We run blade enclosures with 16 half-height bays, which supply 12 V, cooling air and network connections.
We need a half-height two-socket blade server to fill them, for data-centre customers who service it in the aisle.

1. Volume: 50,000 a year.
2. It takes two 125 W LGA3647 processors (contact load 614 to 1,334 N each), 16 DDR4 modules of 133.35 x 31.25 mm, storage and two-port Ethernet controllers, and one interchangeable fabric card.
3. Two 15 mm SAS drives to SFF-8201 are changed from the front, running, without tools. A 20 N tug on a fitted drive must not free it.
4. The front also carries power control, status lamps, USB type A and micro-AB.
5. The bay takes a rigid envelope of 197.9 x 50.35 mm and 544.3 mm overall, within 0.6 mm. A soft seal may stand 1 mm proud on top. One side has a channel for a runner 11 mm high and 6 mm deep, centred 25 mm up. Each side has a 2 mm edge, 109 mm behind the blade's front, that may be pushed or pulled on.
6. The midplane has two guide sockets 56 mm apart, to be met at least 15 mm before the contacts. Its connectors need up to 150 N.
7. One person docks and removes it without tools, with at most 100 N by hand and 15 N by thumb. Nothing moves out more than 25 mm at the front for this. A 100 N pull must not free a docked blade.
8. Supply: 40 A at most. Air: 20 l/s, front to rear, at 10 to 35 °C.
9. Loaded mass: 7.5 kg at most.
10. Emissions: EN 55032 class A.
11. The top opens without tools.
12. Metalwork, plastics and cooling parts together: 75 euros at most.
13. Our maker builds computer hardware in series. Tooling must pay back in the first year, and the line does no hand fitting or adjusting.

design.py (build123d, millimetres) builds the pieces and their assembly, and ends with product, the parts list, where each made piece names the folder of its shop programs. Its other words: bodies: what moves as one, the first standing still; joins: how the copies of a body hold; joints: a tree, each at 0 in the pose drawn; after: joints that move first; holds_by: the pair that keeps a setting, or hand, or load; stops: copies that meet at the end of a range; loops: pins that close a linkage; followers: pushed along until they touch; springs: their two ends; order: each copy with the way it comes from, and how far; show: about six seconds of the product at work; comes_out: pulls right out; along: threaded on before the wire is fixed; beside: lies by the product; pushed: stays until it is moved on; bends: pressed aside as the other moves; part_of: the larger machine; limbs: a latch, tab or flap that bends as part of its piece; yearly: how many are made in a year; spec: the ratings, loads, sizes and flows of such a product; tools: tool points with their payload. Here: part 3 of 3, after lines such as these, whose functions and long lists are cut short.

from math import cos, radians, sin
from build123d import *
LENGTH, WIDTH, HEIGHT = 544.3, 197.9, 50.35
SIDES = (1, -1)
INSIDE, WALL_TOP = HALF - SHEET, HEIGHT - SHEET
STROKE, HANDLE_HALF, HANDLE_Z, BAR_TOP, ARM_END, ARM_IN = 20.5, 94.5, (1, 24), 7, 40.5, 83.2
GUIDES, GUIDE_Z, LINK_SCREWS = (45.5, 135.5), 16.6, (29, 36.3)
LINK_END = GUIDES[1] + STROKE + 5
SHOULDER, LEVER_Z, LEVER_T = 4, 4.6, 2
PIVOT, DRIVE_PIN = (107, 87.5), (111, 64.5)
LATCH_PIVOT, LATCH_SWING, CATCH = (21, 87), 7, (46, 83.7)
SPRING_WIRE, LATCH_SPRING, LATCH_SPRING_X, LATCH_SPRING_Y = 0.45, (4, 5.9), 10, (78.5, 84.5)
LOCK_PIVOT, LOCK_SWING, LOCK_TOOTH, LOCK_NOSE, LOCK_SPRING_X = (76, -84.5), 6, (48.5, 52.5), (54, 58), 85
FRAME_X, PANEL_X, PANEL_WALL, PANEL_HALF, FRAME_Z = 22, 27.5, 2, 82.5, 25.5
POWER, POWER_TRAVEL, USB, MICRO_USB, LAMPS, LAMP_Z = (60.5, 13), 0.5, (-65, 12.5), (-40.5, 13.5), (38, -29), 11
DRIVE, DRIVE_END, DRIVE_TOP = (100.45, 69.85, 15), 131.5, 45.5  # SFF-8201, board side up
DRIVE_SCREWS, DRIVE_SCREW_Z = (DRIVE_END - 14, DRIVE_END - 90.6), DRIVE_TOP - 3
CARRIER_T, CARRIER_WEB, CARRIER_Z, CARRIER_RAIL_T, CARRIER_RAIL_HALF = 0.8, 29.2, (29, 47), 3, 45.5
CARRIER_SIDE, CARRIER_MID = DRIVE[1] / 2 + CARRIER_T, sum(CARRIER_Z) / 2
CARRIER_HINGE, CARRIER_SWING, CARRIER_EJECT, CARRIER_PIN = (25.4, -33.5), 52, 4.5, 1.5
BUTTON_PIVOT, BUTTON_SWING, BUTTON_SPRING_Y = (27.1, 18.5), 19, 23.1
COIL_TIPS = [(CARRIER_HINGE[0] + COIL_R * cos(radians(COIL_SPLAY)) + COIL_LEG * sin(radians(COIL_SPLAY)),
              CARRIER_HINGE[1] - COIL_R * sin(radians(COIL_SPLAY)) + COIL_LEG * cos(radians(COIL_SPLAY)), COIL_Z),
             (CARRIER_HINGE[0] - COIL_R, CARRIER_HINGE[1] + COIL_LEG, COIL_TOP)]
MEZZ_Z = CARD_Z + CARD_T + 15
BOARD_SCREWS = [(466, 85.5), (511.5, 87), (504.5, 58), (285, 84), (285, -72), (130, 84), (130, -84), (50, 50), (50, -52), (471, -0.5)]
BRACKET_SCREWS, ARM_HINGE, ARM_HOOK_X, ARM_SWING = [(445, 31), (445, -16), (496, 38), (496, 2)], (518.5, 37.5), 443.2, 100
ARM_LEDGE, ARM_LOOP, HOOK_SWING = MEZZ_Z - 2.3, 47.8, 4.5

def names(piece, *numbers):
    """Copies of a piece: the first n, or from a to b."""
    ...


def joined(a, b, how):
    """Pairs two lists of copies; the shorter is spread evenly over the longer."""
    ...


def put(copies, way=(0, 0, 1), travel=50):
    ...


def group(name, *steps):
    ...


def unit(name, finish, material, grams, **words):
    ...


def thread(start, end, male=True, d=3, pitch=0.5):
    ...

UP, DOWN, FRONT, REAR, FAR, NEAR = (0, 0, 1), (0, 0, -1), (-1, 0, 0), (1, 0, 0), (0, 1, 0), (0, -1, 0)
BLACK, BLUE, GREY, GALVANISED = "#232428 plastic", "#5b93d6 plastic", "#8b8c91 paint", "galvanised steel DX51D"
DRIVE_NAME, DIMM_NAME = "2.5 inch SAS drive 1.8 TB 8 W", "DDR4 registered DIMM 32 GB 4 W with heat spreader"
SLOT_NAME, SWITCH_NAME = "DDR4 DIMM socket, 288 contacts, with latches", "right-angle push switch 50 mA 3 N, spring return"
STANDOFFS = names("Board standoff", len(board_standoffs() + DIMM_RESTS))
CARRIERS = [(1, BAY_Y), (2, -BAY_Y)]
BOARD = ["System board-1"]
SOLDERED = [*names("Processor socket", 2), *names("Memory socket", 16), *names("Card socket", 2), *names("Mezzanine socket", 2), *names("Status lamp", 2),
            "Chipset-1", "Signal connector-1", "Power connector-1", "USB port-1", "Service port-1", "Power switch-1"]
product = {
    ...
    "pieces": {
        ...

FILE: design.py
        "Latch screw": unit("low-head shoulder screw M3 with locking patch, long thread, shoulder 4 x 2.2", "steel", "steel", 0.9, threads=[thread(0, -6)]),
        "Card spacer": unit("hexagon spacer M3 x 8, male and female", "nickel", "brass", 1.7, threads=[thread(0, -6), thread(8, 2, False)]),
        "Key post": unit("hexagon spacer M3 x 15, male and female", "nickel", "brass", 3, threads=[thread(0, -6), thread(15, 9, False)]),
        "Mezzanine spacer": unit("hexagon spacer M3 x 15, female", "nickel", "brass", 2.4, threads=[thread(15, 0, False)]),
        "Push pin": unit("heat sink push pin 3 mm", "#d9c49a plastic", "PA6", 0.2, flexible=True),

        "Drive": unit(DRIVE_NAME, "#55565a paint", "aluminium", 190, threads=[
            {**thread(0, 0, False), "from": [x, s * DRIVE[1] / 2, DRIVE_SCREW_Z], "to": [x, s * (DRIVE[1] / 2 - 3.5), DRIVE_SCREW_Z]} for x in DRIVE_SCREWS for s in SIDES]),
        "Drive board": unit(DRIVE_NAME, "#0f7a3d plastic", "FR4", 20),
        "Drive receptacle": unit("SAS receptacle SFF-8680, vertical", "#4a4a4e plastic", "PA6-GF30 V0", 3),
        "DIMM": unit(DIMM_NAME, "#77735a plastic", "FR4", 20),
        "DIMM spreader": unit(DIMM_NAME, "#dedee2 paint", "aluminium", 12),
        "Memory socket": unit(SLOT_NAME, BLACK, "PA6-GF30 V0", 8),
        "Memory latch": unit(SLOT_NAME, "#c9c4b4 plastic", "PA6 V0", 0.3),
        "Processor": unit("processor LGA3647, 20 cores, 125 W", "nickel", "copper", 112),
        "Processor socket": unit("processor socket LGA3647", BLACK, "PPS-GF40", 45),
        "Chipset": unit("chipset BGA 23 x 23, 10 W", BLACK, "silicon", 4),
        "Storage chip": unit("SAS controller BGA 23 x 23, 8 W", BLACK, "silicon", 4),
        "Network chip": unit("10 Gbit Ethernet controller BGA 23 x 23, 6 W", BLACK, "silicon", 4),
        "Fabric chip": unit("fabric controller BGA 23 x 23, 10 W", BLACK, "silicon", 4),
        "Card socket": unit("board-to-board socket, 120 contacts, 8 mm stack", BLACK, "PPS-GF40", 2),
        "Card plug": unit("board-to-board plug, 120 contacts, 8 mm stack", BLACK, "PPS-GF40", 2),
        "Mezzanine socket": unit("mezzanine socket, 200 contacts", "#e6dfc8 plastic", "PPS-GF40", 14),
        "Mezzanine plug": unit("mezzanine plug, 200 contacts", "#e6dfc8 plastic", "PPS-GF40", 7),
        "Signal connector": unit("right-angle midplane signal connector, 180 contacts, two of them short", BLACK, "PPS-GF40", 30),
        "Power connector": unit("right-angle midplane power connector 12 V 50 A", "#3a3a3e plastic", "PPS-GF40", 12),
        "Flat cable": unit("flat flexible cable, 33 ways", "#b07a1e plastic", "PET", 2, flexible=True),
        "Backplane cable socket": unit("flat cable socket, 33 ways, vertical", BLACK, "PPS-GF40", 1),
        "Storage cable socket": unit("flat cable socket, 33 ways, right-angle", BLACK, "PPS-GF40", 1),
        "USB port": unit("USB 3.0 type A receptacle, raised", "steel", "steel", 2),
        "Service port": unit("USB micro-AB receptacle, raised", "steel", "steel", 1),
        "Status lamp": unit("LED 3 mm blue 2.8 V 5 mA in right-angle holder", "#3060c0 plastic", "PC", 0.3),
        "Power switch": unit(SWITCH_NAME, BLACK, "PA6-GF30 V0", 0.6),
        "Switch plunger": unit(SWITCH_NAME, BLACK, "PA6-GF30 V0", 0.1),
    },
    "bodies": {
        "chassis": ["Tray-1"],
        "handle": ["Handle-1", "Grip-1", "Upper link-1", "Lower link-1", *names("Link screw", 4), *names("Drive pin", 2), "Latch screw-1", "Latch spring-1"],
        "latch": ["Release latch-1"], "lock": ["Handle lock-1"], "upper lever": ["Upper cam lever-1"], "lower lever": ["Lower cam lever-1"],
        "power button": ["Power button-1", "Switch plunger-1"], "card arm": ["Card arm-1"],
        **{f"carrier {n}": [f"Carrier frame-{n}", f"Carrier shield-{n}", f"Handle spring-{n}", f"Latch spring-{n + 2}", f"Drive-{n}", f"Drive board-{n}", *names("Carrier pin", 2 * n - 1, 2 * n),
                            *names("Carrier rail", 2 * n - 1, 2 * n), *names("Drive screw", 4 * n - 3, 4 * n)] for n, y in CARRIERS},
        **{f"carrier button {n}": [f"Carrier button-{n}"] for n, y in CARRIERS},
        **{f"carrier handle {n}": [f"Carrier handle-{n}"] for n, y in CARRIERS},
    },
    "joins": [
        # Standoffs, nuts and studs in sheet are self-clinching; their grooves and flush heads aren't drawn
        *joined([*STANDOFFS, *names("Socket nut", 6), *names("Pivot standoff", 3), "Catch post-1", *names("Guide nut", 4)], ["Tray-1"], "press"),
        *joined(names("Drive pin", 2), ["Upper link-1", "Lower link-1"], "press"),
        *joined(names("Cover pin", 6) + names("Cover stud", 2), ["Cover-1"], "press"),
        *joined(names("Carrier pin", 4), names("Carrier frame", 2), "press"),
        *joined(names("Carrier shield", 2), names("Carrier frame", 2), "weld"),
        *joined(names("Sink post", 2) + names("Thick sink post", 2), 2 * names("Bolster", 2), "press"),
        *joined(names("Processor carrier", 2), ["Front sink base-1", "Rear sink base-1"], "stake"),
        *joined(names("Card plug", 2) + ["Mezzanine plug-1"], names("Card socket", 2) + ["Mezzanine socket-1"], "press"),
        ["Tie pin-1", "Cage floor-1", "press"], ["Arm pin-1", "Card bracket-1", "press"], ["Power button-1", "Switch plunger-1", "press"],
        *joined(["Flat cable-1"], ["Backplane cable socket-1", "Storage cable socket-1"], "press"),  # cable and card plugs hold by their sprung contacts
        *joined(names("Ground clip", 3), ["Backplane cover-1"], "clamp"),
        *joined(SOLDERED, BOARD, "solder"),  # the two midplane connectors hold by press-fit pins, which aren't drawn
        *joined([*names("Drive receptacle", 2), "Backplane cable socket-1"], ["Backplane-1"], "solder"),
        *joined(["Storage chip-1", "Card plug-1", "Storage cable socket-1"], ["Storage card-1"], "solder"),
        *joined(["Network chip-1", "Card plug-2"], ["Network card-1"], "solder"),
        *joined(["Fabric chip-1", "Mezzanine plug-1"], ["Mezzanine card-1"], "solder"),
        *joined(["Front fin stack-1", *names("Side fin stack", 4)], ["Front sink base-1"], "solder"),
        *joined(["Rear fin stack-1", *names("Side fin stack", 5, 8), *names("Edge fin stack", 2)], ["Rear sink base-1"], "solder"),
        *joined(names("Chip sink", 3), ["Chipset-1", "Storage chip-1", "Network chip-1"], "glue"),
        ["Insulator-1", "Tray-1", "glue"], ["Gasket-1", "Cage top-1", "glue"], ["Grip-1", "Handle-1", "glue"],
        ["Divider-1", "Cage floor-1", "weld"], *joined(["Cage floor-1", "Upper cage ledge-1", "Lower cage ledge-1"], ["Cage top-1"], "weld"),
        ["Air shroud-1", "Tray-1", "rests"], ["Front panel-1", "Front screen-1", "stake"], ["Backplane cover-1", "Tray-1", "snap"],
        *joined(names("Processor", 2), names("Processor carrier", 2), "snap"),
        *joined(names("Memory latch", 32), names("DIMM", 16), "snap"),  # the latches pivot in their sockets
        *joined(names("Sink clip", 4), names("Processor carrier", 2), "snap"),
        *joined(names("Push pin", 2), ["Mezzanine card-1"], "snap"),
    ],
    "joints": [
        {"name": "release", "type": "hinge", "on": "handle", "moves": "latch", "at": [*LATCH_PIVOT, LEVER_Z], "axis": UP, "range": [0, LATCH_SWING]},
        {"name": "pull", "type": "slide", "on": "chassis", "moves": "handle", "at": [GUIDES[0], 0, GUIDE_Z], "axis": FRONT, "range": [0, STROKE],
         "after": {"release": LATCH_SWING}, "holds_by": ["Release latch-1", "Catch post-1"]},
        {"name": "lock", "type": "hinge", "on": "chassis", "moves": "lock", "at": [*LOCK_PIVOT, LEVER_Z], "axis": UP, "range": [0, LOCK_SWING], "after": {"release": LATCH_SWING, "pull": STROKE}},
        {"name": "upper cam", "type": "hinge", "on": "chassis", "moves": "upper lever", "at": [*PIVOT, LEVER_Z], "axis": DOWN},
        {"name": "lower cam", "type": "hinge", "on": "chassis", "moves": "lower lever", "at": [PIVOT[0], -PIVOT[1], LEVER_Z], "axis": UP},
        {"name": "power", "type": "slide", "on": "chassis", "moves": "power button", "at": [PANEL_X, *POWER], "axis": REAR, "range": [0, POWER_TRAVEL]},
        {"name": "arm", "type": "hinge", "on": "chassis", "moves": "card arm", "at": [ARM_HINGE[0], 0, ARM_HINGE[1]], "axis": FAR, "range": [0, ARM_SWING],
         "after": {"hook": HOOK_SWING}, "holds_by": "hand"},  # shut, its hook holds it; open, its weight
        *[{"name": f"button {n}", "type": "hinge", "on": f"carrier {n}", "moves": f"carrier button {n}", "at": [BUTTON_PIVOT[0], y + BUTTON_PIVOT[1], CARRIER_MID],
           "axis": DOWN, "range": [0, BUTTON_SWING]} for n, y in CARRIERS],
        *[{"name": f"unlatch {n}", "type": "hinge", "on": f"carrier {n}", "moves": f"carrier handle {n}", "at": [CARRIER_HINGE[0], y + CARRIER_HINGE[1], CARRIER_MID],
           "axis": UP, "range": [0, CARRIER_SWING], "after": {f"button {n}": BUTTON_SWING}, "holds_by": [f"Carrier handle-{n}", f"Carrier button-{n}"]} for n, y in CARRIERS],
        *[{"name": f"drive {n}", "type": "slide", "on": "chassis", "moves": f"carrier {n}", "at": [PANEL_X, y, CARRIER_MID], "axis": FRONT, "range": [0, 115],
           "after": {f"button {n}": BUTTON_SWING, f"unlatch {n}": CARRIER_SWING}, "comes_out": True} for n, y in CARRIERS],
    ],
    "loops": [{"between": [lever, "handle"], "type": "slot", "at": [DRIVE_PIN[0], s * DRIVE_PIN[1], LEVER_Z + 1], "axis": UP,
               "along": [DRIVE_PIN[0] - PIVOT[0], s * (DRIVE_PIN[1] - PIVOT[1]), 0]} for lever, s in (("upper lever", 1), ("lower lever", -1))],
    "followers": [{"joint": f"drive {n}", "between": [f"Carrier handle-{n}", "Front frame-1"], "pushed": True} for n, y in CARRIERS],
    "limbs": [{"name": "hook", "of": "Card arm-1", "box": [[ARM_HOOK_X - 4.5, -3, MEZZ_Z - 5], [ARM_HOOK_X + 2.5, 3, ARM_LOOP - 1.8]], "at": [ARM_HOOK_X + 0.9, 0, ARM_LOOP - 0.8],
               "axis": NEAR, "range": [0, HOOK_SWING]}],
    "bends": [[f"Carrier shield-{n}", wall] for n, y in CARRIERS for wall in ("Cage floor-1", "Cage top-1", "Front panel-1", "Front frame-1")],
    "stops": [
        *[{"joint": "pull", "at": end, "between": ["Upper link-1", "Guide screw-1"]} for end in (0, STROKE)],
        {"joint": "release", "at": 0, "between": ["Release latch-1", "Catch post-1"]},
        {"joint": "release", "at": LATCH_SWING, "between": ["Release latch-1", "Handle-1"]},
        {"joint": "lock", "at": LOCK_SWING, "between": ["Handle lock-1", "Lower link-1"]},
        *[{"joint": f"button {n}", "at": end, "between": [f"Carrier button-{n}", f"Carrier frame-{n}"]} for n, y in CARRIERS for end in (0, BUTTON_SWING)],
        *[{"joint": f"unlatch {n}", "at": CARRIER_SWING, "between": [f"Carrier handle-{n}", f"Carrier frame-{n}"]} for n, y in CARRIERS],
        {"joint": "power", "at": POWER_TRAVEL, "between": ["Switch plunger-1", "Power switch-1"]},  # the other stop is inside the switch
        {"joint": "arm", "at": 0, "between": ["Card arm-1", "Mezzanine card-1"]},
        {"joint": "arm", "at": ARM_SWING, "between": ["Card arm-1", "Card bracket-1"]},
    ],
    "springs": [
        {"copy": "Latch spring-1", "from": ["handle", [LATCH_SPRING_X, LATCH_SPRING_Y[0] + 0.1, LEVER_Z + 1]], "to": ["latch", [LATCH_SPRING_X, LATCH_SPRING_Y[1], LEVER_Z + 1]]},
        {"copy": "Latch spring-2", "from": ["chassis", [LOCK_SPRING_X, -INSIDE, LEVER_Z + 1]], "to": ["lock", [LOCK_SPRING_X, LATCH_SPRING[1] - INSIDE, LEVER_Z + 1]]},
        *[{"copy": f"Latch spring-{n + 2}", "from": [f"carrier {n}", [CARRIER_WEB, y + BUTTON_SPRING_Y, CARRIER_MID]],
           "to": [f"carrier button {n}", [CARRIER_WEB - LATCH_SPRING[1], y + BUTTON_SPRING_Y, CARRIER_MID]]} for n, y in CARRIERS],
        *[{"copy": f"Handle spring-{n}", **{end: [f"{body} {n}", [u, y + v, z]] for end, body, (u, v, z) in zip(("from", "to"), ("carrier", "carrier handle"), COIL_TIPS)}} for n, y in CARRIERS],
    ],
    "order": [
        {"put": ["Tray-1"]},
        put([*STANDOFFS, *names("Pivot standoff", 3), "Catch post-1"], DOWN, 10), put(names("Socket nut", 6)),
        put(names("Guide nut", 2), NEAR, 10), put(names("Guide nut", 3, 4), FAR, 10),
        put("Insulator-1"), put("Guide rail-1", FAR), put(names("Rail screw", 5), NEAR), {"put": names("Pivot seat", 3), "path": [[0, 0, 10], [2, 0, 0], [0, 0, 50]]},
        group("lock", {"put": ["Handle lock-1"]}, put("Latch spring-2", NEAR)), {"put": ["@lock"], "path": [[0, 20, 0], [0, 0, 60]]},
        put("Upper cam lever-1", FAR), put("Lower cam lever-1", NEAR), put(names("Pivot screw", 3)),
        group("upper link", {"put": ["Upper link-1"]}, put("Drive pin-1")),
        group("lower link", {"put": ["Lower link-1"]}, put("Drive pin-2")),
        group("handle", {"put": ["Handle-1"]}, put("Grip-1", REAR), put("@upper link", REAR), put("@lower link", REAR),
              put(names("Link screw", 2), FAR), put(names("Link screw", 3, 4), NEAR),
              group("latch", {"put": ["Release latch-1"]}, put("Latch spring-1", NEAR)), put("@latch", DOWN), put("Latch screw-1", DOWN)),
        {"put": ["@handle"], "path": [[0, 0, 5.3], [-LINK_END, 0, 0]]},
        *[group(f"memory socket {n}", put([f"Memory socket-{n}", *names("Memory latch", 2 * n - 1, 2 * n)])) for n in range(1, 17)],
        *[group(f"bolster {n}", {"put": [f"Bolster-{n}"]}, put([f"Sink post-{n}", f"Thick sink post-{n}"])) for n in (1, 2)],
        group("system board", {"put": BOARD}, put([c for c in SOLDERED if not c.startswith(("Memory", "Power switch"))]),
              *[put(f"@memory socket {n}") for n in range(1, 17)], put(["Power switch-1", "Switch plunger-1"]), put("Power button-1", FRONT),
              put("Chip sink-1"), put(names("Backplate", 2), DOWN), put("@bolster 1"), put("@bolster 2"),
              put(names("Load stud", 4)), put(names("Load spring", 4)), put(names("Sink clip", 4)), put(names("Spring screw", 8) + names("Clip screw", 4)),
              put(names("Guide pin", 2)), put(names("Guide pin screw", 4)), put("Card bracket-1"), put(names("Bracket screw", 4), DOWN)),
        put("@system board"), put([*names("Board screw", len(BOARD_SCREWS)), *names("Bolster screw", 6), *names("Card spacer", 4), "Key post-1"]),
        *[{"put": names("Guide screw", n, n + 1), "path": [[0, -12 * s, 0], [0, 0, 50]]} for n, s in ((1, 1), (3, -1))],
        group("storage card", {"put": ["Storage card-1"]}, put(["Storage chip-1", "Storage cable socket-1"]), put("Card plug-1", DOWN), put("Chip sink-2")),
        group("network card", {"put": ["Network card-1"]}, put(["Network chip-1", "Mezzanine spacer-1"]), put(["Card plug-2", "Spacer screw-1"], DOWN), put("Chip sink-3")),
        put("@storage card"), put("@network card"), put(names("Card screw", 4)),
        group("front panel", {"put": ["Front panel-1"]}, put("Front screen-1", REAR)), {"put": ["@front panel"], "path": [[-8.5, 0, 0], [0, 0, 60]]},
        put("Front frame-1", FRONT), put(names("Front screw", 2), REAR, 25),  # with a ball-ended key, while the lanes are open
        group("cage", {"put": ["Cage floor-1"]}, put("Tie pin-1"), put("Divider-1"), put("Cage top-1"), put(["Upper cage ledge-1", "Lower cage ledge-1"])),
        put("@cage"), put([*names("Cage screw", 4), "Gasket-1"]),
        # The grease on the processors' lids isn't drawn
        group("front sink", {"put": ["Front sink base-1"]}, put("Front fin stack-1"), put(names("Side fin stack", 4)), put(names("Sink nut", 2)),
              put("Processor carrier-1", DOWN), put("Processor-1", DOWN)),
        group("rear sink", {"put": ["Rear sink base-1"]}, put("Rear fin stack-1"), put(names("Side fin stack", 5, 8)), put(names("Edge fin stack", 2)),
              put(names("Sink nut", 3, 4)), put("Processor carrier-2", DOWN), put("Processor-2", DOWN)),
        put("@front sink"), put("@rear sink"),
        *[put([f"DIMM-{n}", f"DIMM spreader-{n}"]) for n in range(1, 17)], put("Air shroud-1"),
        group("backplane", {"put": ["Backplane-1"]}, put(names("Drive receptacle", 2), FRONT), put("Backplane cable socket-1", REAR), put("Backplane cover-1"),
              put(names("Backplane screw", 2), FRONT), put(names("Ground clip", 3), REAR, 15)),
        put("@backplane"), put("Flat cable-1", REAR, 10),
        group("mezzanine card", {"put": ["Mezzanine card-1"]}, put("Fabric chip-1"), put("Mezzanine plug-1", DOWN), put("Card sink-1"), put(names("Pin spring", 2)), put(names("Push pin", 2))),
        put("@mezzanine card"), put("Card retainer-1"), put("Retainer screw-1"), put("Card arm-1"), put("Arm pin-1", FAR, 20),
        *[group(f"carrier {n}", {"put": [f"Carrier frame-{n}"]}, put(f"Carrier shield-{n}", REAR, 110), put(f"Handle spring-{n}", FRONT), put(f"Latch spring-{n + 2}", FRONT),
                put(f"Carrier button-{n}", FRONT), {"put": [f"Carrier handle-{n}"], "path": [[0, -2, 0], [-20, 0, 0]]}, put(names("Carrier pin", 2 * n - 1, 2 * n)), put([f"Drive-{n}", f"Drive board-{n}"], REAR, 110),
                put(f"Carrier rail-{2 * n - 1}", FAR), put(f"Carrier rail-{2 * n}", NEAR), put(names("Drive screw", 4 * n - 3, 4 * n - 2), FAR), put(names("Drive screw", 4 * n - 1, 4 * n), NEAR)) for n, y in CARRIERS],
        *[put(f"@carrier {n}", FRONT, 120) for n, y in CARRIERS],
        group("cover", {"put": ["Cover-1"]}, put(names("Cover pin", 3), FAR), put(names("Cover pin", 4, 6), NEAR), put(names("Cover stud", 2)), put("Cover latch-1", DOWN), put(names("Cover nut", 2), DOWN)),
        put("@cover"),
    ],
    "beside": ["Cover-1"],  # it drops into the wall's slots and slides COVER_SLIDE until its latch springs up; taken off, it has no joint
    "part_of": "blade enclosure",
    "show": [
        {"move": {"release": LATCH_SWING}, "seconds": 0.3}, {"move": {"pull": STROKE}, "seconds": 0.7}, {"move": {"release": 0, "lock": LOCK_SWING}, "seconds": 0.2},
        {"move": {"release": LATCH_SWING, "lock": 0}, "seconds": 0.2}, {"move": {"pull": 0}, "seconds": 0.7}, {"move": {"release": 0}, "seconds": 0.2},
        {"move": {"power": POWER_TRAVEL}, "seconds": 0.2}, {"move": {"power": 0}, "seconds": 0.2}, {"light": True, "seconds": 0.4},
        {"move": {"button 2": BUTTON_SWING}, "seconds": 0.2}, {"move": {"unlatch 2": CARRIER_SWING, "drive 2": CARRIER_EJECT}, "seconds": 0.5}, {"move": {"drive 2": 80}, "seconds": 0.9},
        {"move": {"drive 2": CARRIER_EJECT}, "seconds": 0.9}, {"move": {"unlatch 2": 0, "drive 2": 0}, "seconds": 0.5}, {"move": {"button 2": 0}, "seconds": 0.2},
    ],
    "spec": {
        "size": [LENGTH, None, HEIGHT], "volts": 12, "watts": 410,
        "mates": [["Drive-1", "drive 2.5"], ["DIMM-1", "DIMM"]],
        "swap": {"pull": FRONT, "grip": "Handle-1", "release": "release", "tools": False},
        "air": {"in": FRONT, "watts": 410, "rise": 20, "m_s": 3, "inlet": 35},
        "loads": [{"joint": "pull", "newtons": 100}],
    },
}
